We need a limit switch with a roller on an arm, for people who build conveyors, gates and lift tables. Push the roller either way and one circuit opens while a separate one closes. Let go and it comes back by itself, whichever way up it's mounted. Think 100,000 a year. We make plastic and metal parts. Our toolroom doesn't build unscrewing moulds, and assembly is hand work at benches with no soldering.

Every machine is different. The roller's distance from its pivot has to be settable anywhere from 35 to 75 mm, and the arm's angle in steps of 20° or finer, without slipping. The cam can come from any side. Cams are cut for rollers 17 to 19 mm across. The contacts should change over between 25° and 35°, the arm should swing at least 50° each way, and pushing it should take no more than 0.25 N·m. Some gates creep past at 10 mm/s and that mustn't burn the contacts. If the normally closed side sticks with 10 N, pushing on to the end must still pull it open, with at least 1.5 mm of gap in total. The roller should take 40 N along the swing, against the end of travel, and 40 N sideways, at any setting. Aim for a million operations.

It switches 6 A at 250 V AC with no earth wire, two 1.5 mm² wires to a terminal, IP64. Customers' plates have two M4 holes, 20 to 22 mm or 40 to 42 mm apart, and they use M16 x 1.5 cable glands from the left or the right. The electrician wires it after it's bolted on. Keep body and head inside 65 mm wide and 80 mm high, everything including the roller within 55 mm of the mounting face, and the whole thing under 170 g.

## Design

**What the brief turns into**

Three cases set the sizes. Against the end of travel, 40 N at 75 mm is 3.0 N·m. The lever reaches 76 mm, and I size its load path for 3.8 N·m, which leaves about 25% in hand. Sideways, the same 40 N bends the arm about its thin axis. And the arm must return when it lies level, against its own weight and the drag of a shaft seal.

The creeping gate rules out contacts that simply follow the arm. With about 3.4 mm of leverage at the shaft and a 75 mm arm, 10 mm/s at the roller becomes 0.45 mm/s at the contacts, so a 1 mm gap would take 2 s to open under load. The contacts must jump. A bought snap switch would jump, but the common kind shares one terminal between both circuits, and I would have no rigid path to a stuck contact. I make my own contact block.

**Layout: a head that turns on a wide body**

A square head carries the shaft and pushes a plunger straight down the middle of the body. Because the plunger is central, the head can be screwed down facing any of four ways. The body is 51 mm wide, which gives room for both pairs of mounting slots above the wiring space and a cable entry on each side, 58.6 mm over the bosses.

**Centring the arm from both sides**

A torsion spring on the shaft would need two legs and two stops to centre the arm. Instead, a coil spring presses the plunger's flat crown against a flat on the shaft. Either edge of the flat pushes the plunger down, and the spring squares it up again.

The edges have a 1 mm radius, centred 2.8 mm to each side and 2 mm above the axis, so the flat lies 1 mm above the axis. Leverage is 2.8 mm at rest and 3.1 mm at 60°. With the flat on the axis and the same edges it would fall to 2.3 mm. Stroke is 1.6 mm at 29° and 3.4 mm at 60°.

The return spring (1 mm wire, 6.5 mm outside, 13 coils, 4.6 N/mm) is squeezed 4.6 mm at rest, giving 21 N. The slider's spring adds 5 N. Leaving out the contact block's snap springs, which help here, that makes 26 × 2.8 = 73 N·mm at rest, against about 12 N·mm from the level arm at full reach. The rest is for friction.

**Ending the swing**

A 2.5 mm hardened pin crosses the shaft between lever and cam, so the cam never carries the stop load. At 5.3 mm radius, 3.8 N·m is 720 N on a seat of about 2.2 × 1.5 mm, or 220 MPa. Glass-filled nylon would crush, so the head is die-cast zinc, which takes about 400 MPa in compression. The same pin keeps the shaft from coming out.

**An arm that sets anywhere and does not slip**

A round rod in a clamp would set steplessly but lets the roller twist round the rod. A flat slotted lever does not. It is 1.9 mm S700MC steel, 15.8 mm wide, clamped in a channel-shaped bracket by one M4 screw. The bracket's flanges stand about 0.6 mm off each side and catch the lever if the clamp slips.

Between bracket and shaft, a plain face at 3.4 mm mean radius would need 880 N of friction for 3.0 N·m. At a coefficient of 0.15 that is 5.9 kN, more than an M4 screw gives. So both faces carry 24 serrations, which set the angle in 15° steps. At 3.8 N·m their 30° flanks push apart with 1,100 × tan 30° = 640 N, which the screw holds. A dish sinks that screw below the lever.

**Contacts that jump, and a way to force them**

A slider under the plunger and a frame-shaped carrier are linked by two squeezed snap springs. As the slider descends, the springs flatten. At 1.6 mm of stroke they are 0.45 mm from level and hold the carrier with only 2 × 8.3 × 0.45 / 7.1 = 1.05 N. The contact spring's 1.1 N overcomes that, and the carrier jumps 1.6 mm. Each bridge breaks its circuit in two places, 1.3 mm each.

If a contact sticks, lugs on the slider tip two rockers, which lift the carrier rigidly from 34° of swing onward. At 60° they have lifted it 1.55 mm. The first 0.3 mm is follow-through, so each gap is 1.25 mm.

**Keeping 250 V in and water out**

The plunger is acetal, so no metal links the contacts to the head and arm. Body, cover and contact case are flame-retardant glass-filled nylon.

The shaft bore is blind at the back and needs one O-ring, 7 × 1.2 mm, squeezed by a sixth. The head joint has an 18 × 1.5 mm ring in a 1.15 mm groove, squeezed 23%. The cover has a sponge gasket squeezed by a third. Mounting slots and screws lie outside the seals.

**Wiring on the machine**

The cover hooks in at the bottom and has one screw at the top. It tilts 15° to come off past the mounting screws. Wires enter the terminal bays from the sides, in 2 mm lanes above and below each screw.

**How the pieces are made**

- Plastic pieces are injection moulded, with draft and cored thick places. The body needs two side cores and a top core, and its M16 threads are tapped afterwards, since we have no unscrewing moulds.
- The head is die cast with a side core, then its bore is reamed.
- The shaft is turned and milled from 303 stainless bar.
- Lever, bracket, terminals, bridges and clamp plates are press work, which asks for round corners and adequate webs.
- The roller is pressed and sintered, with all its windows along one axis. Its stainless pin is cold headed and riveted to the lever.
- Springs are coiled. The gasket is cut with a steel-rule die.
- Screws, nuts, washers, O-rings, stop pin, blanking plug and bimetal contact rivets are bought.

**Order of assembly**

1. Rivet the contacts to terminals and bridges. Stake the bridges to the carrier.
2. Load the case with nuts, terminals and clamps from the front, then with the mechanism from behind. Snap on the lid.
3. Grease the shaft, push it into the head and press in the pin from below.
4. Press the block into the body. Add the head ring, guide plate, spring and plunger, and screw down the head.
5. Hook on the cover, then fit plug, bracket and lever.

All of this is bench work by hand, and nothing is soldered. The time it takes at 100,000 a year is still to be worked out.

**Check against the brief**

- Roller radius 35 to 75 mm: met, 31 to 76 mm with the head facing forward and 34 to 76 mm with it sideways, where the lever's tail has to clear the cable boss. With slot and tail 8 mm longer and the neck 5 mm lower, it would clear only from 47 mm: 47 − 8 − 5 = 34 mm. That costs a longer plunger and leaves less tail between the flanges.
- Angle steps: met, 15°. Holding without slipping: to be tested. The serrations lock the bracket, but friction alone holds the lever until a flange catches it, a few degrees on, or about 7° at 75 mm.
- Cam from any side: met with the head forward for cams that travel along the mounting face. For cams that travel toward it or away, the head turns sideways. The arm then also swings behind the mounting face, so the customer's plate must leave room for it.
- Roller 17 to 19 mm: met, 17.5 mm.
- Changeover 25° to 35°: 29° on the way out as drawn, but an estimated 32° with play. That is too near 35° to call met until the tolerances are added up and first switches measured. The contacts change back at 17°.
- Swing 50°: met, 60°.
- Torque 0.25 N·m: 45 N × 3.1 mm = 0.14 N·m before friction, an estimated 0.2 N·m with it. To be tested.
- Return in any position: to be tested. An estimated 19 N·mm remains in the worst greased case. It should still return dry at a friction of 0.25, but not at 0.35, so the grease matters. It also damps overshoot.
- Creeping cams: the contacts jump however slowly the cam comes; their wear at 10 mm/s and 6 A is to be tested.
- Stuck contact, 1.5 mm total gap: met at full swing, 2.5 mm nominal and an estimated 1.8 mm with all play taken up. A cam that stops short of 34° forces nothing. The 10 N pull is to be tested.
- 40 N along the swing: met by calculation at 76 mm for lever, shaft and stop. At 3.8 N·m the slotted lever sees about 43 of 700 MPa, the shaft's ring groove 56 of about 120 MPa in shear, and the stop 220 of 400 MPa. The clamp's grip is to be tested.
- 40 N sideways: **missed at long settings**. At 75 mm the slotted lever sees about 470 MPa, and in S355 it would yield from about 60 mm. A thicker lever would add weight for the spring to return. So it is pressed from S700MC, which yields at 700 MPa but wears the tool faster. The bracket still has to be worked out for the same load, and the model that follows doesn't have that change. Until then I allow 15 N at 76 mm, and the switch can't be released, as a bent arm can miss its cam.
- A million operations, 6 A at 250 V, insulation without earth: to be tested.
- IP64: to be tested. With the thinnest cord and all tolerances against it, the shaft ring's squeeze falls to an estimated 5%. More squeeze would cost return torque, so if the ring leaks, a shallower groove and a stiffer return spring must come together.
- Wires, glands and M4 spacings: met, with 2 mm lanes for wires of about 1.6 mm, M16 x 1.5 on both sides, and slots that take 20 to 22 and 40 to 42 mm. At the very bottom of a slot a pan head meets the cover's top edge, so screws belong at mid-slot.
- Wiring once bolted on: met with the screws there, but not without touching the arm. With the arm upright and set shorter than about 51 mm, its tail hangs in front of the cover and its screw, so the electrician must take the arm off or slide it out first.
- Size: met with the head forward, 58.6 of 65 mm wide, 75 of 80 mm high over the head screws, 48.4 of 55 mm to the roller pin's head. **Missed with the head sideways**, where the arm swings out past 55 mm. No arm set to 75 mm can avoid that, as 75 × sin 50° is already 57 mm from the shaft, so I ask the buyer: may the 55 mm apply with the head forward only?
- Mass: met, about 155 g of 170 g by the model.

design.py (build123d, millimetres) builds the pieces and their assembly, and ends with product, the parts list, where each made piece names the folder of its shop programs. Its other words: bodies: what moves as one, the first standing still; joins: how the copies of a body hold; joints: a tree, each at 0 in the pose drawn; after: joints that move first; holds_by: the pair that keeps a setting, or hand, or load; stops: copies that meet at the end of a range; followers: pushed along until they touch; springs: their two ends; order: each copy with the way it comes from, and how far; show: about six seconds of the product at work; stands: false if it is held, hung or bolted down; mounted: what a wall, door or bench holds; set: formed after fitting; comes_out: pulls right out; yearly: how many are made in a year; spec: the ratings, loads, sizes and flows of such a product; turn: leaves its place by turning. Part 1 of 2:

FILE: design.py
"""Limit switch with an adjustable roller lever and a snap-action contact block, 1 NC + 1 NO."""

from math import asin, atan2, cos, degrees, hypot, radians, sin, tan

from build123d import *


DRAFT, FINE_DRAFT, PLAY = 1, 0.5, 0.15
M3, M3_PITCH, M4, M4_PITCH, FORMING_PITCH = 3, 0.5, 4, 0.7, 1.34

# Screws: thread, length, head diameter and head height
HEAD_SCREW, COVER_SCREW, TERMINAL_SCREW = (M3, 20, 5.3, 2), (M3, 8, 5.3, 2), (M3, 8, 5.6, 2.4)
SHAFT_SCREW, CLAMP_SCREW = (M4, 8, 7, 2.6), (M4, 8, 7, 4)

# Body
BODY_W, BODY_D, BODY_H, BODY_R, FOOT_R = 51, 24, 50, 5.5, 1.5
FRONT, BACK = -BODY_D / 2, BODY_D / 2
NECK_W, NECK_TOP = 25, 59.5  # with the head sideways, the lever's tail clears the cable boss
MOUNT_Z, MOUNT_W, MOUNT_L, BAY_D = 43.6, 4.5, 8.5, 5
MOUNT_CENTRES = [(22, 20), (42, 40)]  # slots and their bays for M4; the inner pair to EN 50047
BOSS_X, BOSS_Z, BOSS_H, BOSS_R = 29.3, 18.5, 25.5, 11.5
ENTRY_D, ENTRY_PITCH, PLUG_L = 16, 1.5, 10  # M16 x 1.5 cable entries to EN 60423
WALL, RIM_R, FLOOR, PILOT_D = 2.8, 3.8, BACK - 2.5, 2.5
NECK_ROOM_D, NECK_ROOM_H, SEAT_RIB, SEAT_H, SEAT_PITCH, TIGHT = 15, 11.5, 1.2, 4, 18, 0.08
NECK_CORE_W, NECK_CORE_Y, BOSS_CORE_X, BOSS_CORE_Y, BOSS_CORE_PITCH = 11, 6.8, 25.9, 6.3, 17.5
EAR_CORE_X, EAR_CORE_Z, EAR_CORE_PITCH, FOOT_CORE_Z = 16, 42.9, 8, (1.8, 4.6)

# Cover and gasket
COVER_H, COVER_FACE, COVER_RIM = 38.6, -17, FRONT - 0.6
TAB_W, TAB_R, COVER_SCREW_Z, COVER_SCREW_Y = 10.4, 5, 44.3, -14.5  # the tab clears M4 washers at 20 mm centres
LABEL_W, LABEL_Z, LABEL_DEPTH, LABEL_R = 28.5, (3.5, 35), 0.4, 2
NOTCH_X, NOTCH_H = (19.7, 21.8), 4
COVER_WALL, TAB_H, LIP_R = 2, 10.5, 0.4
HOOK_Y, HOOK_Z, HOOK_T, HOOK_ARM, HOOK_TOP, COVER_TILT = -14.2, 2.4, 1.8, 1.4, 3.1, 15  # the cover hinges on the hooks
GASKET_T, GASKET_W, GASKET_INSET, GASKET_GROOVE = 2.4, 2, 1.9, 1  # sponge, squeezed by a third

# Head
HEAD_W, HEAD_H, HEAD_CENTRES, AXIS_H = 24, 13.5, 18.4, 7.9
SHAFT_Z = NECK_TOP + AXIS_H
NOSE_D, BORE_D, BORE_END, ROOM_D, ROOM_W, ROOM_H = 12, 9, 10.7, 18, 13.8, 11
HEAD_RING, HEAD_GROOVE = (18, 1.5), (2, 1.15)  # bore and cord; width and depth

# Shaft, plunger and guide plate
SWING, CAM_ARM, CAM_R, CAM_RISE = 60, 2.8, 1, 1  # the flat lies above the axis, so that it keeps its leverage at full swing
CAM_H = CAM_RISE + CAM_R
SHAFT_D, SHAFT_END, SHAFT_CHAMFER, CAM_W = BORE_D - 0.06, 9.8, 0.3, 6.9
TEETH, TEETH_D, TOOTH_ANGLE, CREST = 24, (4.6, 9.1), 60, 0.25  # face serrations of shaft and bracket: steps of 15 degrees, without play
ROOT_SLOPE = tan(radians(90 / TEETH)) / tan(radians(TOOTH_ANGLE / 2))
SHAFT_HOLE, SINK_D, TAPPED_L, DRILLED_L = 4.3, TEETH_D[0] + 2 * CREST, 7.2, 8.9
SHAFT_RING, RING_Y, RING_GROOVE, RING_ROOT = (7, 1.2), -9.5, 1.6, 7  # squeezed by a sixth
PIN_D, PIN_HOLE, PIN_L, PIN_Y, PIN_REACH, PIN_SEAT = 2.5, 2.47, 10, -5.5, 6.3, 0.7
STROKE = CAM_ARM * sin(radians(SWING)) + CAM_H * (1 - cos(radians(SWING)))
CROWN_Z, CROWN_T, STEM_D, CUP_D, CUP_DEPTH = SHAFT_Z + CAM_RISE, 2, 3.8, 9.4, 14
STEM_ROOT_D, STEM_ROOT_L, STEM_TAPER, STEM_ROOT_R = 4.3, 16, 1.5, 0.2  # the root runs out into the stem above the sleeve, without a shoulder
GUIDE_T, GUIDE_L, GUIDE_D = 1.2, 4, 3.65

# Lever and bracket; heights from the shaft
LEVER_FACE, LEVER_T, LEVER_W, LEVER_FOOT, LEVER_R = -27.9, 1.9, 15.8, -37.5, 2
TAPER_Z, TAPER_ANGLE, ROLLER_Z = 17.8, 13, 32.3
END_R = LEVER_W / 2 * cos(radians(TAPER_ANGLE)) - (ROLLER_Z - TAPER_Z) * sin(radians(TAPER_ANGLE))
SLOT_W, SLOT_FOOT, CLAMP_Z = 6.2, -33.5, 12.3
TICKS, TICK_TOP, TICK_PITCH, TICK_L, TENTH_L, TICK_W, TICK_DEPTH = 51, 18.9, 1, 14, 10.5, 0.2, 0.15
BRACKET_W, BRACKET_Z, BRACKET_T, FLANGE_H = 20, (-11.3, 16.7), 1.52, 2.5
DISH_D, DISH_DEPTH, DISH_DRAFT = 11.2, 3.8, 10
SHAFT_WASHER, CLAMP_WASHER = (9, 4.3, 0.8), (12, 4.3, 1)  # outside, bore, thickness
SLOT_TOP, TONGUE_R = 15.8, 6.9
CLINCH_HOLE, CLINCH_L, CLINCH_D, CLINCH_H = 5.4, 1.4, 7.9, 2  # self-clinching nut S-M4-2 and its hole
WEB_Y = LEVER_FACE + LEVER_T
SHOULDER_Y = WEB_Y + DISH_DEPTH + BRACKET_T
SHAFT_TIP, NOSE_Y = SHOULDER_Y - CREST, SHOULDER_Y + 0.3
REACH = (CLAMP_Z + M4 / 2 - SLOT_TOP, CLAMP_Z - M4 / 2 - SLOT_FOOT)

# Roller
ROLLER_D, ROLLER_W, ROLLER_EDGE, HUB_D, HUB_H = 17.5, 6, 0.3, 9.4, 0.3
WINDOW_R, WINDOW_W, WINDOW_ARC, WINDOW_TURN, WINDOW_EDGE = 6.1, 2.2, 76, 108, 0.18
AXLE_HEAD_D, AXLE_HEAD_H, AXLE_HEAD_R = 8.2, 1.6, 0.3
ROLLER_BORE, AXLE_D, AXLE_L = 5, 4.8, ROLLER_W + 2 * HUB_H + 0.3
TAIL_HOLE, TAIL_D, UPSET_D, UPSET_H = 3.5, 3.4, 5.2, 1.4

# Contact block; heights from its middle
BLOCK_Z = (NOTCH_H + COVER_H) / 2
CASE_W, CASE_H, CASE_FACE, CASE_WALL, CASE_R = 24, 28, -3.7, 1.3, 1
BAY_TOP, BAY_X, BAY_Z, WELL_W, LEDGE = CASE_FACE - 5, 3.9, 2.2, 4.1, 1.4
LID_T, CLIP_W, CLIP_T, CLIP_WINDOW, BARB = 1.3, 4.4, 1.2, 1.8, 0.5
CLIP_X = CASE_W / 2 + 0.1
CASE_BACK, CASE_END = FLOOR - LID_T, CASE_H / 2 - CASE_WALL
CARRIER_W, CARRIER_H, CARRIER_D, CARRIER_BAR = 21, 11.2, 4.4, 1.2
CARRIER_Y, DECK = CASE_BACK - PLAY - CARRIER_D / 2, CASE_BACK - 2 * PLAY - CARRIER_D
STUD, STUD_HOLE, STUD_HEAD, STUD_HEAD_H = 2, 2.3, 3.2, 0.6  # a bridge rocks on its stud and settles on both contacts
BRIDGE_L, BRIDGE_W, BRIDGE_T, BRIDGE_Z = 19.2, 4.2, 0.61, 8.6
RIVET_HOLE, RIVET_D, RIVET_TAIL_D, RIVET_TAIL_H, TIP_D, TIP_H, TIP_R = 1.6, 1.5, 2.3, 0.5, 3, 0.7, 0.4
GAP, FOLLOW = 1.3, 0.3  # contact gap; the carrier runs on after the contacts meet, against the contact spring
THROW = GAP + FOLLOW
TRIP, LET_GO = 1.6, 0.45  # stroke at the snap; slant of the snap springs at which the contact spring overcomes them
RESET = TRIP - THROW + 2 * LET_GO
TRIP_ANGLE, RESET_ANGLE = (degrees(asin((stroke - CAM_H) / hypot(CAM_ARM, CAM_H)) + atan2(CAM_H, CAM_ARM)) for stroke in (TRIP, RESET))
CONTACT_X, CONTACT_Z = 7.3, BRIDGE_Z + BRIDGE_T + 2 * TIP_H + THROW / 2 - FOLLOW
TERMINAL_W, TERMINAL_T, TERMINAL_R, TERMINAL_END, TERMINAL_BARB = 6.5, 0.91, 0.75, CASE_BACK - 0.1, (0.2, 1.5)
TERMINAL_SCREW_Z, PAD_L, PAD_Y = 5.35, 6.7, CASE_FACE - TERMINAL_T
TERMINAL_L = TERMINAL_SCREW_Z + PAD_L / 2
NUT_W, NUT_H, SPRING_WASHER = 5.5, 2.4, (5.7, 3.1, 0.7)
PLATE_W, PLATE_L, PLATE_T, PLATE_R, PLATE_HOLE = 6.2, PAD_L + 2 * PLAY, 0.76, 0.4, 3.2  # a lane of 2 mm on each side of the screw
EAR_W, EAR_H, EAR_WINDOW = 3, 2.4, (3.4, 2)
SLIDER_W, SLIDER_TOP, SLIDER_FOOT, SLIDER_END, SHOE_W, SHOE_Y = 3.8, CASE_H / 2 - 0.4, 0.5, -8.8, 5.4, 2.1
EDGE_H, SEAT_RISE = 1.1, 0.5  # knife edges; those of the carrier stand above its middle
INNER_SEAT = (EDGE_H, SEAT_RISE - THROW / 2 + TRIP + LET_GO)
OUTER_SEAT = (CARRIER_W / 2 - CARRIER_BAR - EDGE_H, SEAT_RISE - THROW / 2)
SNAP_SPAN = OUTER_SEAT[0] - INNER_SEAT[0]

# Positive opening: over the last of the stroke the slider's lugs tip two rockers, which lift the carrier by its pegs
FORCED, LUG = 1.55, 1.8
ROCKER_X, ROCKER_Y, ROCKER_Z, ROCKER_T = 6.3, 0.6, -1.2, 2.8
ROCKER_ARM, ROCKER_TIP, ROCKER_NECK, ROCKER_HUB, ROCKER_PIN = 3.1, 2.2, 1.6, 4.1, 2.2
ROCKER_ROOM, PEG_Z = ROCKER_HUB / 2 + PLAY, ROCKER_Z + (ROCKER_TIP - FORCED) / 2
LUG_W, LUG_Z = 2 * (2 * ROCKER_X + LUG) - CARRIER_W, PEG_Z + STROKE
ROCKER_REST, ROCKER_END = (degrees(asin(rise / ROCKER_ARM)) for rise in (ROCKER_ROOM - ROCKER_TIP / 2, FORCED / 2))

# Springs
RETURN_SPRING = dict(wire=1, outer=6.5, active_coils=13, free_length=25.5, fitted_length=CROWN_Z - CROWN_T - NECK_TOP + CUP_DEPTH)
SLIDER_SPRING = dict(wire=0.5, outer=3.8, active_coils=14, free_length=17.5, fitted_length=SLIDER_FOOT + CASE_END)
SNAP_SPRING = dict(wire=0.5, outer=3.3, active_coils=4.5, free_length=8.6, fitted_length=hypot(SNAP_SPAN, TRIP + LET_GO))
CONTACT_SPRING = dict(wire=0.3, outer=3.6, active_coils=4, free_length=4.9, fitted_length=BRIDGE_Z - CARRIER_H / 2)

CUT = Mode.SUBTRACT
UP, DOWN = (Align.CENTER, Align.CENTER, Align.MIN), (Align.CENTER, Align.CENTER, Align.MAX)
STANDING = (Align.CENTER, Align.MIN)


def upright(y):
    """The sketch plane at depth y: x to the right, z up, facing forward."""
    return Plane.XZ.offset(-y)


def facing(x, y, z, turn=0):
    """The place of a round piece whose z axis points forward."""
    return Location((x, y, z), (90, 0, turn))


def span(size, middle=0):
    return middle - size / 2, middle + size / 2


def block(x, y, z, taper=0, r=0.3, mode=Mode.ADD):
    """A pad or pocket over three ranges that narrows from y[0] to y[1]. One right of the middle gets its twin on the left."""
    places = [(side * sum(x) / 2, sum(z) / 2) for side in ((1, -1) if x[0] > 0 else (1,))]
    with BuildSketch(upright(y[0])) as outline, Locations(places):
        RectangleRounded(x[1] - x[0], z[1] - z[0], r)
    extrude(outline.sketch, y[0] - y[1], taper=taper, mode=mode)


def boss(plane, d, length, taper=0, at=((0, 0),), mode=Mode.ADD):
    """Round bosses or holes that narrow away from the plane."""
    with BuildSketch(plane) as outline, Locations(*at):
        Circle(d / 2)
    extrude(outline.sketch, length, taper=taper, mode=mode)


def rim(inset):  # outline of the wiring space, above the cover's hinge
    with BuildSketch() as outline, Locations((0, BLOCK_Z)):
        RectangleRounded(BODY_W - 2 * inset, COVER_H - NOTCH_H - 2 * inset, max(RIM_R - inset, 0.5))
    return outline.sketch


def seal_band(width):
    return rim(GASKET_INSET - width / 2) - rim(GASKET_INSET + width / 2)


def neck_openings():  # O-ring groove, coring, bore for the guide plate's cup and screw holes
    neck = Plane.XY.offset(NECK_TOP)
    with BuildPart() as openings:
        with BuildSketch(neck):
            Circle((sum(HEAD_RING) + HEAD_GROOVE[0]) / 2)
            Circle((sum(HEAD_RING) - HEAD_GROOVE[0]) / 2, mode=CUT)
        extrude(amount=-HEAD_GROOVE[1])
        boss(neck, NECK_ROOM_D, -NECK_ROOM_H, DRAFT)
        boss(neck, CUP_D + 0.2, BLOCK_Z + CASE_H / 2 - NECK_TOP, FINE_DRAFT)
        boss(neck, PILOT_D, MOUNT_Z - NECK_TOP, FINE_DRAFT, GridLocations(HEAD_CENTRES, HEAD_CENTRES, 2, 2))
    return openings.part


def knife_edge():  # a snap spring's end coil rocks on the edge, round the pip
    pip = SNAP_SPRING["outer"] - 2 * SNAP_SPRING["wire"] - 0.2
    with BuildPart() as seat:
        with BuildSketch(Plane.XZ):
            Polygon((0, -EDGE_H), (EDGE_H, 0), (0, EDGE_H), align=None)
        extrude(amount=CARRIER_D / 2, both=True)
        boss(Plane.YZ, pip, EDGE_H + 0.1)
        boss(Plane.YZ.offset(EDGE_H + 0.1), pip, 0.5, 25)
    return seat.part


def serration():  # a groove that deepens from the middle of the pitch plane outward
    inner, outer = TEETH_D[0] / 2 - 0.05, TEETH_D[1] / 2 + 0.05
    with BuildPart() as groove:
        with BuildSketch(Plane.YZ.offset(outer)), Locations((0, -outer * ROOT_SLOPE)):
            Polygon((0, 0), *[(way * tan(radians(TOOTH_ANGLE / 2)), 1) for way in (1, -1)], align=None)
        extrude(amount=outer - inner, dir=(-1, 0, ROOT_SLOPE))
    return groove.part


def ticks():  # the lever's scale; every tenth tick is short
    with BuildSketch() as marks:
        for k in range(TICKS):
            with Locations((0, TICK_TOP - k * TICK_PITCH)):
                Rectangle(TICK_L if k % 10 else TENTH_L, TICK_W)
    return marks.sketch


def make_body(entry_d=ENTRY_D, entry_draft=0):
    with BuildPart() as body:
        with BuildSketch(upright(FRONT)) as outline:
            Rectangle(BODY_W, BODY_H, align=STANDING)
            fillet(outline.vertices().group_by(Axis.Y)[-1], BODY_R)
            fillet(outline.vertices().group_by(Axis.Y)[0], FOOT_R)
        extrude(amount=-BODY_D, taper=FINE_DRAFT)
        block(span(NECK_W), (FRONT, BACK), (BODY_H - 1, NECK_TOP + 1), FINE_DRAFT)
        split(bisect_by=Plane.XY.offset(NECK_TOP), keep=Keep.BOTTOM)
        # Cable bosses, round in front and flush with the back
        with BuildSketch(Plane.YZ.offset(BODY_W / 2 - 1)), Locations((BACK, BOSS_Z)):
            RectangleRounded(2 * BODY_D - 0.4, BOSS_H, BOSS_R)
        mirror(extrude(amount=BOSS_X - BODY_W / 2 + 1, taper=DRAFT), Plane.YZ)
        split(bisect_by=upright(BACK))
        # Mounting slots
        with BuildSketch(upright(FRONT)), Locations((0, MOUNT_Z)):
            for slots, bays in MOUNT_CENTRES:
                with GridLocations(slots, 0, 2, 1):
                    SlotOverall(MOUNT_L, MOUNT_W, rotation=90)
                with GridLocations(bays, 0, 2, 1):
                    Circle(BAY_D / 2)
        extrude(amount=-BODY_D, taper=-FINE_DRAFT, mode=CUT)
        # Cover hooks, with a lead-in that lets the cover tilt
        with BuildSketch(Plane.YZ.offset(NOTCH_X[0] + PLAY)) as hook:
            Polygon((FRONT, 0), (FRONT, HOOK_ARM), (HOOK_Y, HOOK_ARM), (HOOK_Y, HOOK_Z), (HOOK_Y - 0.3, HOOK_TOP),
                    (HOOK_Y - HOOK_T, HOOK_TOP), (HOOK_Y - HOOK_T, 0), align=None)
            fillet(hook.vertices().group_by(Axis.X)[0].sort_by(Axis.Y)[0], HOOK_Z)
        mirror(extrude(amount=NOTCH_X[1] - NOTCH_X[0] - 2 * PLAY), Plane.YZ)
        # Wiring space, entries, and ribs that grip the contact block
        with BuildSketch(upright(FRONT)):
            add(rim(WALL))
        extrude(amount=FRONT - FLOOR, taper=FINE_DRAFT, mode=CUT)
        for side in (1, -1):
            boss(Plane.YZ.offset(side * BOSS_X), entry_d, -side * PLUG_L, entry_draft, [(0, BOSS_Z)], CUT)
        block(span(SEAT_RIB, SEAT_PITCH / 2), (FLOOR, CASE_FACE), span(CASE_H + WALL, BLOCK_Z), FINE_DRAFT)
        for z in span(SEAT_PITCH, BLOCK_Z):
            block(span(CASE_W + 2 * WALL), (FLOOR, FLOOR - SEAT_H), span(SEAT_RIB, z), FINE_DRAFT)
        block(span(CASE_W), (CASE_FACE, FLOOR), span(CASE_H - TIGHT, BLOCK_Z), FINE_DRAFT, mode=CUT)
        add(neck_openings(), mode=CUT)
        # Thick places are cored out
        for depths in ((BACK, NECK_CORE_Y), (FRONT, -NECK_CORE_Y)):
            block(span(NECK_CORE_W), depths, (COVER_H - 0.3, COVER_SCREW_Z + 1), DRAFT, 1, CUT)
        block((1, BODY_W / 2 - WALL), (BACK, FRONT + WALL), FOOT_CORE_Z, FINE_DRAFT, 1, CUT)
        for z in span(BOSS_CORE_PITCH, BOSS_Z):
            block(span(2.8, BOSS_CORE_X), (BACK, BOSS_CORE_Y), span(3.8, z), DRAFT, 1, CUT)
        for z in span(EAR_CORE_PITCH, EAR_CORE_Z):
            block(span(3.4, EAR_CORE_X), (BACK, -FLOOR), span(2.8, z), FINE_DRAFT, 1, CUT)
        # Boss of the cover screw
        block(span(6.4), (-NECK_CORE_Y, COVER_RIM), span(7, COVER_SCREW_Z), DRAFT, 2)
        boss(upright(COVER_SCREW_Y), PILOT_D, -COVER_SCREW[1] - 0.5, FINE_DRAFT, [(0, COVER_SCREW_Z)], CUT)
    return body.part

def make_cover():
    inside, lip, screw = COVER_FACE + COVER_WALL, HOOK_ARM + PLAY, [(0, COVER_SCREW_Z)]
    with BuildPart() as cover:
        with BuildSketch(upright(COVER_RIM)) as outline:
            Rectangle(BODY_W, COVER_H, align=STANDING)
            fillet(outline.vertices().group_by(Axis.Y)[0], FOOT_R)
            fillet(outline.vertices().group_by(Axis.Y)[-1], 0.5)
            with Locations((0, COVER_H)):
                RectangleRounded(TAB_W, 2 * TAB_H, TAB_R)
            fillet(outline.vertices().sort_by_distance((0, COVER_H, 0))[:2], TAB_R)
        extrude(amount=COVER_RIM - COVER_FACE, taper=DRAFT)
        fillet(cover.edges().group_by(Axis.Y)[0], 0.3)
        block(span(LABEL_W), (COVER_FACE, COVER_FACE + LABEL_DEPTH), LABEL_Z, r=LABEL_R, mode=CUT)
        # Notches, each with a lip that goes behind a hook
        with BuildSketch(Plane.YZ.offset(NOTCH_X[0]), Plane.YZ.offset(-NOTCH_X[1])) as notch:
            Polygon((COVER_FACE, 0), (COVER_RIM, 0), (COVER_RIM, lip), (HOOK_Y, lip), (HOOK_Y, NOTCH_H), (COVER_FACE, NOTCH_H), align=None)
            fillet(notch.vertices().sort_by_distance((HOOK_Y, lip, 0))[0], LIP_R)
        extrude(amount=NOTCH_X[1] - NOTCH_X[0], mode=CUT)
        boss(upright(COVER_FACE), 6, COVER_FACE - COVER_SCREW_Y, DRAFT, screw, CUT)
        # Hollow, gasket groove, ribs that keep the contact block in its seat, screw hole and coring
        with BuildSketch(upright(COVER_RIM)):
            add(rim(2 * GASKET_INSET))
        extrude(amount=COVER_RIM - inside, mode=CUT)
        with BuildSketch(upright(COVER_RIM)):
            add(seal_band(GASKET_W + 0.1))
        extrude(amount=GASKET_GROOVE, mode=CUT)
        block(span(1.2, BAY_X - 0.6), (inside, BAY_TOP - PLAY), span(SEAT_PITCH, BLOCK_Z), FINE_DRAFT)
        boss(upright(COVER_SCREW_Y), 3.4, COVER_SCREW_Y - COVER_RIM, at=screw, mode=CUT)
        block((0.6, 5), (COVER_RIM, inside), span(1.6, COVER_H + 0.8), r=0.6, mode=CUT)
        block((0.6, NOTCH_X[0] - COVER_WALL), (COVER_RIM, inside), (1.6, NOTCH_H - 0.4), r=0.6, mode=CUT)
    return cover.part


def make_gasket():
    with BuildPart() as gasket:
        with BuildSketch(Plane.XZ):
            add(seal_band(GASKET_W))
        extrude(amount=GASKET_T)
    return gasket.part

def make_head(bore_d=BORE_D, bore_draft=0):
    axis = [(0, AXIS_H)]
    apex, reach = (PIN_D / 2 - PIN_SEAT) / sin(radians(SWING)), HEAD_H * tan(radians(SWING))
    with BuildPart() as head:
        with BuildSketch():
            RectangleRounded(HEAD_W, HEAD_W, 0.5)
        extrude(amount=HEAD_H, taper=FINE_DRAFT)
        fillet(head.edges().group_by(Axis.Z)[-1], 0.2)
        # Cam room, recess for the guide plate, stop lugs with seats for the pin, nose and shaft bore
        with BuildSketch() as room:
            Circle(ROOM_D / 2 - 0.1)
            Rectangle(ROOM_D, ROOM_W, mode=Mode.INTERSECT)
            fillet(room.vertices().filter_by(lambda corner: abs(corner.Y) > 1), 1)
        extrude(amount=ROOM_H, taper=DRAFT, mode=CUT)
        fillet(head.edges(Select.LAST).group_by(Axis.Z)[-1], 0.5)
        boss(Plane.XY, ROOM_D, GUIDE_T + 0.2, DRAFT, mode=CUT)
        with BuildPart():
            with BuildSketch(Plane.XY.offset(ROOM_H)), Locations((0, -ROOM_W / 2)):
                Rectangle(ROOM_D, ROOM_W - CAM_W - PLAY)
            extrude(amount=-ROOM_H, taper=DRAFT)
            with BuildSketch(Plane.XZ), Locations(axis):
                Polygon((0, apex), (-reach, apex - HEAD_H), (reach, apex - HEAD_H), align=None)
            extrude(amount=HEAD_W, mode=CUT)
            with Locations([Location((0, PIN_Y, AXIS_H), (0, end, 0)) for end in (-SWING, SWING)]):
                Cylinder(PIN_D / 2, ROOM_D, align=DOWN, mode=CUT)
        boss(upright(FRONT + 1), NOSE_D, FRONT + 1 - NOSE_Y, DRAFT, axis)
        boss(upright(NOSE_Y), bore_d, NOSE_Y - BORE_END, bore_draft, axis, CUT)
        boss(upright(NOSE_Y), BORE_D + 0.8, -1.8, 20, axis, CUT)  # lead-in for the O-ring
        split(bisect_by=Plane.XY.offset(HEAD_H), keep=Keep.BOTTOM)
        boss(Plane.XY.offset(HEAD_H), 3.65, -HEAD_H, DRAFT, GridLocations(HEAD_CENTRES, HEAD_CENTRES, 2, 2), CUT)
    return head.part


def make_shaft():
    with BuildPart() as shaft:
        boss(upright(SHAFT_END), SHAFT_D, SHAFT_END - SHAFT_TIP)
        chamfer(shaft.edges().filter_by(GeomType.CIRCLE), SHAFT_CHAMFER)
        with BuildSketch(upright(RING_Y)):
            Circle(SHAFT_D)
            Circle(RING_ROOT / 2, mode=CUT)
        extrude(amount=RING_GROOVE / 2, both=True, mode=CUT)
        with Locations(facing(0, SHOULDER_Y, 0)), PolarLocations(0, TEETH):
            add(serration(), mode=CUT)
        # The cam: a flat with round edges
        with BuildSketch(Plane.XZ), Locations((0, CAM_RISE)):
            Circle(SHAFT_D)
            RectangleRounded(2 * (CAM_ARM + CAM_R), SHAFT_D, CAM_R, align=STANDING, mode=CUT)
        extrude(amount=CAM_W / 2, both=True, mode=CUT)
        boss(upright(SHAFT_TIP), SINK_D, -1, 45, mode=CUT)
        boss(upright(SHAFT_TIP), M4, -TAPPED_L, mode=CUT)
        boss(upright(SHAFT_TIP), M4 - M4_PITCH, -DRILLED_L, mode=CUT)
        with Locations((0, PIN_Y, 0)):
            Hole(PIN_HOLE / 2)
    return shaft.part


def make_plunger():  # the crown lies in the shaft's notch and cannot turn
    with BuildPart() as plunger:
        with BuildSketch():
            Circle(ROOM_D / 2 - 0.4)
            Rectangle(ROOM_D, CAM_W - 2 * PLAY, mode=Mode.INTERSECT)
        extrude(amount=-CROWN_T)
        boss(Plane.XY.offset(-CROWN_T), STEM_ROOT_D, -STEM_ROOT_L, STEM_TAPER)
        fillet(plunger.edges(Select.LAST).filter_by(GeomType.CIRCLE).sort_by(Axis.Z)[-1], STEM_ROOT_R)
        boss(Plane.XY, STEM_D, BLOCK_Z + SLIDER_TOP - CROWN_Z, FINE_DRAFT)
        chamfer(plunger.edges().sort_by(Axis.Z)[0], 0.3)
        boss(Plane.XY, 1.6, -4.5, DRAFT, mode=CUT)
    return plunger.part


def make_guide_plate():  # lies on the neck, shut in by the head
    with BuildPart() as guide:
        boss(Plane.XY, ROOM_D - 2 * PLAY, GUIDE_T)
        chamfer(guide.edges().sort_by(Axis.Z)[-1], GUIDE_T / 4)
        # The spring's cup, and a sleeve that guides the stem
        boss(Plane.XY, CUP_D, -CUP_DEPTH - GUIDE_T, FINE_DRAFT)
        boss(Plane.XY.offset(-CUP_DEPTH), GUIDE_D + 2 * GUIDE_T, -GUIDE_L, DRAFT)
        boss(Plane.XY.offset(GUIDE_T), RETURN_SPRING["outer"] + 0.7, -CUP_DEPTH - GUIDE_T, FINE_DRAFT, mode=CUT)
        boss(Plane.XY.offset(-CUP_DEPTH), GUIDE_D, -GUIDE_L, FINE_DRAFT, mode=CUT)
    return guide.part


def make_bracket(trimmed=True):
    with BuildPart() as bracket:
        with BuildSketch(Plane.XY.offset(BRACKET_Z[0])), Locations((0, -FLANGE_H)):
            RectangleRounded(BRACKET_W, 2 * (FLANGE_H + BRACKET_T), 1.5 * BRACKET_T)
            RectangleRounded(BRACKET_W - 2 * BRACKET_T, 2 * FLANGE_H, 0.5 * BRACKET_T, mode=CUT)
            Rectangle(2 * BRACKET_W, BRACKET_W, align=STANDING, mode=Mode.INTERSECT)
        extrude(amount=(BRACKET_Z[1] if trimmed else CLAMP_Z + TONGUE_R) - BRACKET_Z[0])
        # The dish sinks the shaft screw under the lever
        boss(upright(BRACKET_T), DISH_D + 2 * BRACKET_T * tan(radians(45 - DISH_DRAFT / 2)), -DISH_DEPTH, DISH_DRAFT)
        foot, crown = bracket.edges(Select.LAST).filter_by(GeomType.CIRCLE).sort_by(Axis.Y)
        fillet(foot, 0.5)
        fillet(crown, BRACKET_T + 0.4)
        boss(Plane.XZ, DISH_D, -DISH_DEPTH, DISH_DRAFT, mode=CUT)
        mouth, floor = bracket.edges(Select.LAST).filter_by(GeomType.CIRCLE).sort_by(Axis.Y)
        fillet(mouth, BRACKET_T + 0.5)
        fillet(floor, 0.4)
        # Serrations coined on its back
        with Locations(Location((0, DISH_DEPTH + BRACKET_T, 0), (-90, 0, 180 / TEETH))):
            add(make_washer(TEETH_D[1], TEETH_D[0], CREST))
            with PolarLocations(0, TEETH):
                add(serration(), mode=CUT)
        if trimmed:
            fillet(bracket.edges().filter_by(Axis.X).group_by(Axis.Y)[0], 1)
            # A tongue behind the lever gives the clinch nut its edge distance; holes for nut and shaft screw
            with BuildSketch(Plane.XZ):
                with Locations((0, CLAMP_Z)):
                    Circle(TONGUE_R)
                Rectangle(BRACKET_W, 2 * BRACKET_Z[1], mode=CUT)
            extrude(amount=-BRACKET_T)
            boss(Plane.XZ, CLINCH_HOLE, -BRACKET_T, at=[(0, CLAMP_Z)], mode=CUT)
            boss(Plane.XZ, SHAFT_HOLE, -2 * DISH_DEPTH, mode=CUT)
    return bracket.part


def make_lever():
    with BuildPart() as lever:
        with BuildSketch(Plane.XZ) as outline:
            with BuildLine():
                side = Polyline((0, LEVER_FOOT), (LEVER_W / 2, LEVER_FOOT), (LEVER_W / 2, TAPER_Z))
                end = CenterArc((0, ROLLER_Z), END_R, TAPER_ANGLE, 90 - TAPER_ANGLE)
                Line(side @ 1, end @ 0)
                mirror(about=Plane.YZ)
            make_face()
            fillet(outline.vertices().group_by(Axis.Y)[0], LEVER_R)
            with Locations((0, (SLOT_TOP + SLOT_FOOT) / 2)):
                SlotOverall(SLOT_TOP - SLOT_FOOT, SLOT_W, rotation=90, mode=CUT)
            with Locations((0, ROLLER_Z)):
                Circle(TAIL_HOLE / 2, mode=CUT)
        extrude(amount=-LEVER_T)
        with BuildSketch(Plane.XZ):
            add(ticks())
        extrude(amount=-TICK_DEPTH, mode=CUT)
    return lever.part


def make_roller():
    land = ROLLER_W / 2 - ROLLER_EDGE
    with BuildPart() as roller:
        boss(Plane.XY, ROLLER_D, land)
        boss(Plane.XY.offset(land), ROLLER_D - ROLLER_EDGE, ROLLER_EDGE, 45)
        boss(Plane.XY.offset(ROLLER_W / 2), HUB_D, HUB_H, 12)
        Hole(ROLLER_BORE / 2)
        with BuildLine(mode=Mode.PRIVATE):
            arc = CenterArc((0, 0), WINDOW_R, WINDOW_TURN - WINDOW_ARC / 2, WINDOW_ARC)
        with BuildSketch(), PolarLocations(0, 3):
            SlotArc(arc, WINDOW_W)
        extrude(amount=ROLLER_W, mode=CUT)
        with BuildSketch(Plane.XY.offset(ROLLER_W / 2)), PolarLocations(0, 3):
            SlotArc(arc, WINDOW_W + 3 * WINDOW_EDGE)
        extrude(amount=-WINDOW_EDGE, taper=30, mode=CUT)
        mirror(about=Plane.XY)
    return roller.part


def make_roller_pin():
    with BuildPart() as pin:
        boss(Plane.XY.offset(AXLE_L), AXLE_HEAD_D, AXLE_HEAD_H)
        fillet(pin.edges().sort_by(Axis.Z)[-1], AXLE_HEAD_R)
        # Journal and riveted tail
        boss(Plane.XY, AXLE_D, AXLE_L)
        boss(Plane.XY, TAIL_D, -LEVER_T)
        boss(Plane.XY.offset(-LEVER_T), UPSET_D, -UPSET_H)
        fillet(pin.edges().sort_by(Axis.Z)[0], 0.8)
    return pin.part


def make_contact_case():  # the terminals go in from the front, the mechanism from behind
    ends, leg, well = span(2 * CASE_END + 0.15), span(TERMINAL_W + 0.1, CONTACT_X), span(WELL_W, CONTACT_X)
    front, rear, nut_depth, screw_depth = (CASE_FACE, DECK), (CASE_BACK, DECK), (CASE_FACE, CASE_FACE + NUT_H + 0.2), (CASE_FACE, DECK - 1)
    with BuildPart() as case:
        block(span(CASE_W), (CASE_FACE, CASE_BACK), span(CASE_H), FINE_DRAFT, CASE_R)
        # Four walled bays, open toward the cable entries
        block(span(CASE_W - 2 * CASE_R), (CASE_FACE, BAY_TOP), span(CASE_H), FINE_DRAFT)
        block(span(2 * (BAY_X - CASE_WALL)), (BAY_TOP, CASE_FACE), span(2 * CASE_H), FINE_DRAFT, mode=CUT)
        for side in (1, -1):
            leg_z, screw_z = side * (CONTACT_Z + TERMINAL_T / 2), side * (CONTACT_Z + TERMINAL_T - TERMINAL_SCREW_Z)
            slot, outer = span(TERMINAL_T - TIGHT / 2, leg_z), side * CASE_END
            block((BAY_X, CASE_W), (BAY_TOP, CASE_FACE), sorted((side * CASE_WALL / 2, outer + side * 0.1)), FINE_DRAFT, mode=CUT)
            # A tight slot for the terminal, with room for its bend and a step for its barbs
            block(leg, front, slot, r=0.05, mode=CUT)
            block(span(TERMINAL_W + 2 * TERMINAL_BARB[0] + 0.1, CONTACT_X), rear, slot, r=0.05, mode=CUT)
            block(leg, (CASE_FACE, CASE_FACE + TERMINAL_R), span(2 * TERMINAL_R, side * CONTACT_Z), r=0.05, mode=CUT)
            # A pocket that keeps the nut from turning; wells for the clamp plate's ears, the screw and the rivet
            block(span(NUT_W + 0.25, CONTACT_X), nut_depth, span(NUT_W + 0.25, screw_z), FINE_DRAFT, mode=CUT)
            block(well, nut_depth, sorted((side * BAY_Z, screw_z)), FINE_DRAFT, mode=CUT)
            block(well, screw_depth, sorted((screw_z - side * WELL_W / 2, leg_z)), FINE_DRAFT, mode=CUT)
            for depths in (front, rear):
                block(well, depths, sorted((side * (CONTACT_Z - 1.2), outer)), FINE_DRAFT, mode=CUT)
            # The bridge's chamber
            block(span(BRIDGE_L + 0.5), rear, span(GAP + BRIDGE_T + 0.6, side * (BRIDGE_Z + (BRIDGE_T - FOLLOW) / 2)), FINE_DRAFT, mode=CUT)
        # The carrier's chamber, with four ledges on which it stops
        block(span(CARRIER_W + 0.4), rear, span(CARRIER_H + THROW + 0.08), FINE_DRAFT, 0.2, CUT)
        block(span(CARRIER_W - 2 * LEDGE), rear, span(2 * BRIDGE_Z), FINE_DRAFT, mode=CUT)
        # Slider channel, with the plunger's way in, ledges for the shoe and a stop for the lugs; the rockers' room and pins
        block(span(SLIDER_W + 0.5), (CASE_BACK, -SLIDER_W / 2 - 0.1), (ends[0], CASE_H), FINE_DRAFT, mode=CUT)
        block(span(SHOE_W + 0.4), (CASE_BACK, SHOE_Y - 0.1), ends, FINE_DRAFT, mode=CUT)
        block(span(LUG_W + 0.4), (DECK, ROCKER_Y - 0.1), (0, LUG_Z + LUG + 0.3), FINE_DRAFT, mode=CUT)
        block(span(CARRIER_W + 0.3), (DECK, ROCKER_Y - 0.1), span(2 * (ROCKER_ROOM - ROCKER_Z)), mode=CUT)
        boss(upright(ROCKER_Y - 0.1), ROCKER_PIN, -ROCKER_T - 0.1, at=[(x, ROCKER_Z) for x in span(2 * ROCKER_X)])
    return case.part


def make_case_lid():  # closes the back of the case
    plate, hook = (CASE_BACK, FLOOR), CASE_W / 2 - BARB
    with BuildPart() as lid:
        block(span(CASE_W - 0.4), plate, span(CASE_H - 0.5), r=CASE_R)
        block(span(2 * (CLIP_X + CLIP_T)), plate, span(CLIP_W + 6), r=CASE_R)
        # Two pegs in the ends of the slider channel locate it
        for z in span(2 * CASE_END - 1.2):
            block(span(SHOE_W + 0.2), (CASE_BACK, CASE_BACK - 1.5), span(1.2, z))
        # Clips, each moulded through a window, hook over the case's front edge
        with BuildSketch():
            Polygon((CLIP_X, CASE_BACK), (CLIP_X - 0.1, CASE_FACE), (hook, CASE_FACE), (hook, CASE_FACE - 0.5), (CLIP_X, CASE_FACE - 2),
                    (CLIP_X + CLIP_T - 0.25, CASE_FACE - 2), (CLIP_X + CLIP_T, CASE_BACK), align=None)
            mirror(about=Plane.YZ)
        extrude(amount=CLIP_W / 2, both=True)
        block((CLIP_X - CLIP_WINDOW, CLIP_X), plate, span(CLIP_W + 0.8), mode=CUT)
    return lid.part


def make_slider():  # a bar in line with the plunger, with lugs, a tail and shoe behind its spring, and a post between the snap springs
    back = DECK - PLAY
    with BuildPart() as slider:
        block(span(SLIDER_W), (-SLIDER_W / 2, back), (SLIDER_FOOT, SLIDER_TOP))
        block(span(LUG_W), (ROCKER_Y + PLAY, back), (LUG_Z, LUG_Z + LUG))
        block(span(SLIDER_W), (SHOE_Y, back), (SLIDER_END, SLIDER_TOP))
        block(span(SHOE_W), (SHOE_Y, back), (SLIDER_END, SLIDER_END + 3))
        block(span(2 * EDGE_H + 0.4), (back, DECK + 0.5), span(2 * EDGE_H + 0.2, INNER_SEAT[1]))
        with Locations((0, CARRIER_Y, INNER_SEAT[1])), PolarLocations(0, 2):
            add(knife_edge())
    return slider.part


def make_rocker():
    with BuildPart() as rocker:
        with BuildSketch(Plane.XZ):
            Circle(ROCKER_HUB / 2)
            Rectangle(2 * ROCKER_ARM, ROCKER_NECK)
            with GridLocations(2 * ROCKER_ARM, 0, 2, 1):
                Circle(ROCKER_TIP / 2)
            Circle(ROCKER_PIN / 2 + 0.1, mode=CUT)
        extrude(amount=-ROCKER_T)
    return rocker.part


def make_carrier(stud_head=STUD_HEAD):  # a frame; the bridges float on its square studs, under staked heads
    head_h, through, studs = STUD_HEAD_H * (STUD_HEAD / stud_head) ** 2, span(CARRIER_D), 2 * (BRIDGE_Z + BRIDGE_T)
    with BuildPart() as carrier:
        block(span(CARRIER_W), through, span(CARRIER_H), r=0.2)
        Box(STUD, STUD, studs)
        with Locations([(0, 0, z) for z in span(studs + head_h)]):
            Box(stud_head, stud_head, head_h)
        block(span(CARRIER_W - 2 * CARRIER_BAR), through, span(CARRIER_H - 2 * CARRIER_BAR), r=0.5, mode=CUT)
        with Locations((0, 0, SEAT_RISE)), PolarLocations(CARRIER_BAR - CARRIER_W / 2, 2):
            add(knife_edge())
        # Pegs over the rockers
        block((CARRIER_W / 2 - LUG, CARRIER_W / 2), (0, ROCKER_Y + PLAY - CARRIER_Y), span(LUG, PEG_Z + (THROW + LUG) / 2), FINE_DRAFT)
    return carrier.part


def make_bridge():
    with BuildPart() as bridge:
        with BuildSketch():
            RectangleRounded(BRIDGE_L, BRIDGE_W, BRIDGE_W / 4)
            RectangleRounded(STUD_HOLE, STUD_HOLE, BRIDGE_T / 2, mode=CUT)
            with GridLocations(2 * CONTACT_X, 0, 2, 1):
                Circle(RIVET_HOLE / 2, mode=CUT)
        extrude(amount=BRIDGE_T)
    return bridge.part

def make_terminal():  # an angle: the barbed leg carries the contact, the wire is clamped on the other
    with BuildPart() as terminal:
        with BuildSketch(Plane.YZ) as section:
            Polygon((PAD_Y, 0), (TERMINAL_END, 0), (TERMINAL_END, TERMINAL_T), (CASE_FACE, TERMINAL_T),
                    (CASE_FACE, TERMINAL_L), (PAD_Y, TERMINAL_L), align=None)
            outer, inner = section.vertices().sort_by_distance((PAD_Y, 0, 0))[:2]
            fillet(outer, TERMINAL_R + TERMINAL_T)
            fillet(section.vertices().sort_by_distance(inner)[0], TERMINAL_R)
        extrude(amount=TERMINAL_W / 2, both=True)
        with BuildSketch(), Locations((0, DECK)):
            Trapezoid(TERMINAL_W + 2 * TERMINAL_BARB[0], TERMINAL_BARB[1], degrees(atan2(*TERMINAL_BARB[::-1])), align=STANDING)
        extrude(amount=TERMINAL_T)
        with Locations((0, CARRIER_Y)):
            Hole(RIVET_HOLE / 2)
        boss(upright(PAD_Y), PLATE_HOLE, -TERMINAL_T, at=[(0, TERMINAL_SCREW_Z)], mode=CUT)
        # A window through the bend, for an ear of the clamp plate
        block(span(EAR_WINDOW[0]), (PAD_Y, PAD_Y + EAR_WINDOW[1]), (-1, TERMINAL_L - PAD_L), mode=CUT)
    return terminal.part


def make_contact(grip):  # a bimetal contact rivet, as set
    with BuildPart() as contact:
        boss(Plane.XY, TIP_D, TIP_H)
        fillet(contact.edges().sort_by(Axis.Z)[-1], TIP_R)
        boss(Plane.XY, RIVET_D, -grip)
        boss(Plane.XY.offset(-grip), RIVET_TAIL_D, -RIVET_TAIL_H)
    return contact.part


def make_clamp_plate():  # two ears keep the wires under it, and keep it from turning
    with BuildPart() as plate:
        with BuildSketch(Plane.YZ), Locations((0, -EAR_H)):
            RectangleRounded(PLATE_L + 2 * PLATE_T, 2 * (EAR_H + PLATE_T), PLATE_R + PLATE_T)
            RectangleRounded(PLATE_L, 2 * EAR_H, PLATE_R, mode=CUT)
            Rectangle(2 * PLATE_L, PLATE_L, align=STANDING, mode=Mode.INTERSECT)
        extrude(amount=EAR_W / 2, both=True)
        Box(PLATE_W, PLATE_L - 2 * PLATE_R, PLATE_T, align=UP)
        Hole(PLATE_HOLE / 2)
    return plate.part


def make_clinch_nut():  # its knurl and groove, into which the sheet flows, are drawn as a tight shank
    with BuildPart() as nut:
        Cylinder(CLINCH_D / 2, CLINCH_H, align=DOWN)
        Cylinder((CLINCH_HOLE + TIGHT) / 2, CLINCH_H + CLINCH_L, align=DOWN)
        Hole(M4 / 2)
    return nut.part


def make_terminal_nut():
    with BuildPart() as nut:
        Box(NUT_W, NUT_W, NUT_H, align=DOWN)
        Hole(M3 / 2)
    return nut.part


def make_washer(outer, bore, thickness):
    with BuildPart() as washer:
        Cylinder(outer / 2, thickness, align=UP)
        Hole(bore / 2)
    return washer.part


def make_spring(coil):
    return make_washer(coil["outer"], coil["outer"] - 2 * coil["wire"], coil["fitted_length"])


def make_o_ring(bore, cord):
    with BuildPart() as ring:
        Torus((bore + cord) / 2, cord / 2)
    return ring.part


def make_stop_pin():  # keeps the shaft in the head and ends its swing
    with BuildPart() as pin:
        Cylinder(PIN_D / 2, PIN_L, align=UP)
        chamfer(pin.edges().filter_by(GeomType.CIRCLE), PIN_D / 10)
    return pin.part

def make_pan_screw(d, length, head_d, head_h):
    with BuildPart() as screw:
        Cylinder(head_d / 2, head_h, align=UP)
        fillet(screw.edges().sort_by(Axis.Z)[-1], 0.7 * head_h)
        Cylinder(d / 2, length, align=DOWN)
        for plane in (Plane.XZ, Plane.YZ):
            with BuildSketch(plane), Locations((0, head_h)):
                Trapezoid(1.1 * d, 0.65 * head_h, 52, rotation=180, align=STANDING)
            extrude(amount=d / 8, both=True, mode=CUT)
        boss(Plane.XY.offset(head_h), 0.6 * d, -head_h / 2, 25, mode=CUT)
    return screw.part


def make_clamp_screw(d, length, head_d, head_h, socket=3, knurls=40):
    with BuildPart() as screw:
        Cylinder(head_d / 2, head_h, align=UP)
        fillet(screw.edges().sort_by(Axis.Z)[-1], 0.4)
        with BuildSketch(), PolarLocations(head_d / 2, knurls):
            Rectangle(0.25, 0.25, rotation=45)
        extrude(amount=head_h - 0.8, mode=CUT)
        with BuildSketch(Plane.XY.offset(head_h)):
            RegularPolygon(socket / 2, 6, major_radius=False, rotation=30)
        extrude(amount=-2.2, mode=CUT)
        boss(Plane.XY.offset(head_h), 1.2 * socket, -0.3, 45, mode=CUT)
        boss(Plane.XY.offset(head_h - 2.2), socket - 0.1, -0.7, 59, mode=CUT)
        Cylinder(d / 2, length, align=DOWN)
    return screw.part


def make_blanking_plug(socket=8):  # closes the unused entry
    with BuildPart() as plug:
        Cylinder(ENTRY_D / 2, PLUG_L, align=DOWN)
        chamfer(plug.edges().filter_by(GeomType.CIRCLE), 0.5)
        with BuildSketch():
            RegularPolygon(socket / 2, 6, major_radius=False)
        extrude(amount=-PLUG_L / 2, mode=CUT)
    return plug.part


if __name__ == "__main__":
    in_block = Pos(0, 0, BLOCK_Z)
    in_carrier = in_block * Pos(0, CARRIER_Y, -THROW / 2)
    # The upper terminals and bridge are the NO pair, the lower ones the NC pair
    terminals = [in_block * Rot(0, turn, 0) * Pos(x, 0, -CONTACT_Z - TERMINAL_T) for turn in (180, 0) for x in span(-2 * CONTACT_X)]
    # The NC bridge is pressed back on its stud; its spring is drawn as long as the other
    bridges = [in_carrier * Rot(0, turn, 0) * Pos(0, 0, BRIDGE_Z - give) for turn, give in ((0, 0), (180, FOLLOW))]
    on_post = Location((INNER_SEAT[0], 0, INNER_SEAT[1]), (0, 90 + degrees(atan2(TRIP + LET_GO, SNAP_SPAN)), 0))
    terminal, bridge, clamp_plate, snap_spring = make_terminal(), make_bridge(), make_clamp_plate(), make_spring(SNAP_SPRING)
    fixed_contact, moving_contact, terminal_nut, rocker = make_contact(TERMINAL_T), make_contact(BRIDGE_T), make_terminal_nut(), make_rocker()
    head_screw, terminal_screw, spring_washer = make_pan_screw(*HEAD_SCREW), make_pan_screw(*TERMINAL_SCREW), make_washer(*SPRING_WASHER)
    assembly = Compound(children=[
        Location() * make_body(),  # Body-1
        Location() * make_cover(),  # Cover-1
        Pos(0, COVER_RIM - GASKET_GROOVE + GASKET_T, 0) * make_gasket(),  # Gasket-1
        facing(0, COVER_SCREW_Y, COVER_SCREW_Z) * make_pan_screw(*COVER_SCREW),  # Cover screw-1
        Location((-BOSS_X, 0, BOSS_Z), (0, -90, 0)) * make_blanking_plug(),  # Blanking plug-1
        Pos(0, 0, NECK_TOP) * make_head(),  # Head-1
        *[Pos(x, y, NECK_TOP + HEAD_H) * head_screw for x in span(HEAD_CENTRES) for y in span(HEAD_CENTRES)],  # Head screw
        Pos(0, 0, NECK_TOP - HEAD_GROOVE[1] / 2) * make_o_ring(*HEAD_RING),  # Head O-ring-1
        Pos(0, 0, SHAFT_Z) * make_shaft(),  # Shaft-1
        facing(0, RING_Y, SHAFT_Z) * make_o_ring(*SHAFT_RING),  # Shaft O-ring-1
        Pos(0, PIN_Y, SHAFT_Z - PIN_REACH) * make_stop_pin(),  # Stop pin-1
        Pos(0, 0, CROWN_Z) * make_plunger(),  # Plunger-1
        Pos(0, 0, NECK_TOP - CUP_DEPTH) * make_spring(RETURN_SPRING),  # Return spring-1
        Pos(0, 0, NECK_TOP) * make_guide_plate(),  # Guide plate-1
        Pos(0, WEB_Y, SHAFT_Z) * make_bracket(),  # Bracket-1
        Location((0, WEB_Y + BRACKET_T + CLINCH_H, SHAFT_Z + CLAMP_Z), (-90, 0, 0)) * make_clinch_nut(),  # Clinch nut-1
        facing(0, WEB_Y + DISH_DEPTH, SHAFT_Z) * make_washer(*SHAFT_WASHER),  # Shaft washer-1
        facing(0, WEB_Y + DISH_DEPTH - SHAFT_WASHER[2], SHAFT_Z, 45) * make_pan_screw(*SHAFT_SCREW),  # Shaft screw-1
        Pos(0, LEVER_FACE, SHAFT_Z) * make_lever(),  # Lever-1
        facing(0, LEVER_FACE, SHAFT_Z + CLAMP_Z) * make_washer(*CLAMP_WASHER),  # Clamp washer-1
        facing(0, LEVER_FACE - CLAMP_WASHER[2], SHAFT_Z + CLAMP_Z) * make_clamp_screw(*CLAMP_SCREW),  # Clamp screw-1
        facing(0, LEVER_FACE - AXLE_L / 2, SHAFT_Z + ROLLER_Z) * make_roller(),  # Roller-1
        facing(0, LEVER_FACE, SHAFT_Z + ROLLER_Z) * make_roller_pin(),  # Roller pin-1
        in_block * make_contact_case(),  # Contact case-1
        in_block * make_case_lid(),  # Case lid-1
        in_block * make_slider(),  # Slider-1
        in_block * Pos(0, 0, -CASE_END) * make_spring(SLIDER_SPRING),  # Slider spring-1
        *[in_block * Location((side * ROCKER_X, ROCKER_Y, ROCKER_Z), (0, side * ROCKER_REST, 0)) * rocker for side in (1, -1)],  # Rocker
        in_carrier * make_carrier(),  # Carrier-1
        *[in_block * Location((0, CARRIER_Y, 0), (0, 0, turn)) * on_post * snap_spring for turn in (0, 180)],  # Snap spring
        *[place * Rot(180, 0, 0) * make_spring(CONTACT_SPRING) for place in bridges],  # Contact spring
        *[place * bridge for place in bridges],  # Bridge
        *[place * Pos(x, 0, BRIDGE_T) * moving_contact for place in bridges for x in span(2 * CONTACT_X)],  # Moving contact
        *[place * terminal for place in terminals],  # Terminal
        *[place * Pos(0, CARRIER_Y, TERMINAL_T) * fixed_contact for place in terminals],  # Fixed contact
        *[place * facing(0, CASE_FACE, TERMINAL_SCREW_Z) * terminal_nut for place in terminals],  # Terminal nut
        *[place * facing(0, PAD_Y, TERMINAL_SCREW_Z) * clamp_plate for place in terminals],  # Clamp plate
        *[place * facing(0, PAD_Y - PLATE_T, TERMINAL_SCREW_Z) * spring_washer for place in terminals],  # Spring washer
        *[place * facing(0, PAD_Y - PLATE_T - SPRING_WASHER[2], TERMINAL_SCREW_Z) * terminal_screw for place in terminals],  # Terminal screw
    ])


def copies(name, last, first=1):
    return [f"{name}-{k}" for k in range(first, last + 1)]


def threaded(name, size, pitch, grams, material="steel", finish="zinc steel", male=True):
    d, length = size[:2]
    return {"bought": name.format(d, length), "material": material, "finish": finish, "grams": grams,
            "threads": [{"male": male, "d": d, "pitch": pitch, "from": [0, 0, 0], "to": [0, 0, -length]}]}


def contact_rivet(length):
    return {"bought": f"bimetal contact rivet {TIP_D} x {TIP_H} + {RIVET_D} x {length}, copper faced with 0.35 mm of AgNi10",
            "material": "copper", "finish": "silver", "grams": 0.08, "set": True}


AHEAD, BEHIND, ABOVE, BELOW = [0, -1, 0], [0, 1, 0], [0, 0, 1], [0, 0, -1]
product = {
    "name": "Limit switch with adjustable roller lever",
    "yearly": 100000,
    "pieces": {
        "Body": {"folder": "body", "material": "PA6-GF30 V0", "finish": "black plastic"},
        "Cover": {"folder": "cover", "material": "PA6-GF30 V0", "finish": "black plastic"},
        "Gasket": {"folder": "gasket", "material": "foam", "finish": "black rubber"},  # closed-cell nitrile sponge
        "Head": {"folder": "head", "material": "zinc", "finish": "black paint"},
        "Shaft": {"folder": "shaft", "material": "stainless steel 303", "finish": "stainless steel"},
        "Plunger": {"folder": "plunger", "material": "acetal (POM)", "finish": "white plastic"},
        "Guide plate": {"folder": "guide_plate", "material": "PBT-GF30", "finish": "black plastic"},
        "Return spring": {"folder": "return_spring", "material": "spring steel", "finish": "steel"},
        "Bracket": {"folder": "bracket", "material": "steel DC01", "finish": "zinc steel"},
        "Lever": {"folder": "lever", "material": "steel S700MC", "finish": "nickel"},
        "Roller": {"folder": "roller", "material": "sintered steel", "finish": "nickel"},
        "Roller pin": {"folder": "roller_pin", "material": "stainless steel 304", "finish": "stainless steel", "set": True},
        "Contact case": {"folder": "contact_case", "material": "PA6-GF30 V0", "finish": "dark grey plastic"},
        "Case lid": {"folder": "case_lid", "material": "PC V0", "finish": "clear"},
        "Slider": {"folder": "slider", "material": "PBT-GF30 V0", "finish": "red plastic"},
        "Carrier": {"folder": "carrier", "material": "PBT-GF30 V0", "finish": "white plastic", "set": True},
        "Rocker": {"folder": "rocker", "material": "PA6-GF30 V0", "finish": "white plastic"},
        "Contact spring": {"folder": "contact_spring", "material": "stainless steel 304", "finish": "stainless steel"},
        "Slider spring": {"folder": "slider_spring", "material": "stainless steel 304", "finish": "stainless steel"},
        "Snap spring": {"folder": "snap_spring", "material": "stainless steel 304", "finish": "stainless steel"},
        "Bridge": {"folder": "bridge", "material": "phosphor bronze", "finish": "bronze"},
        "Terminal": {"folder": "terminal", "material": "brass C260", "finish": "brass"},
        "Fixed contact": contact_rivet(2.1),
        "Moving contact": contact_rivet(1.8),
        "Clamp plate": {"folder": "clamp_plate", "material": "steel DC01", "finish": "zinc steel"},
        "Terminal screw": {"bought": "ISO7045 M3x8"},
        "Terminal nut": threaded("square nut JIS B1163 M{}", (M3, NUT_H), M3_PITCH, 0.45, male=False),
        # The spring washer is drawn flat and without its split
        "Spring washer": {"bought": "spring washer DIN 128 A3", "material": "spring steel", "finish": "zinc steel", "grams": 0.1},
        "Clamp screw": threaded("socket cap screw ISO 4762 M{} x {}, nylon locking patch", CLAMP_SCREW, M4_PITCH, 1.6, finish="nickel"),
        "Clinch nut": threaded("self-clinching nut S-M{}-2, hardened", (M4, CLINCH_H + CLINCH_L), M4_PITCH, 0.7, male=False),
        "Clamp washer": {"bought": "wide washer ISO 7093 M4", "material": "steel", "finish": "zinc steel", "grams": 0.8},
        "Shaft washer": {"bought": "ISO7089 M4"},
        "Shaft screw": threaded("pan head screw JIS B1111 M{} x {}, cross recess, nylon locking patch", SHAFT_SCREW, M4_PITCH, 1.2),
        "Head screw": threaded("thread-forming pan head screw for plastics {} x {}, cross recess", HEAD_SCREW, -FORMING_PITCH, 1),
        "Cover screw": threaded("thread-forming pan head screw for plastics {} x {}, cross recess", COVER_SCREW, -FORMING_PITCH, 0.6),
        # The plug seals by its taper thread, which is drawn parallel
        "Blanking plug": threaded("screw plug DIN 906 M16 x 1.5, nylon", (ENTRY_D, PLUG_L), ENTRY_PITCH, 1.9, "PA6", "black plastic"),
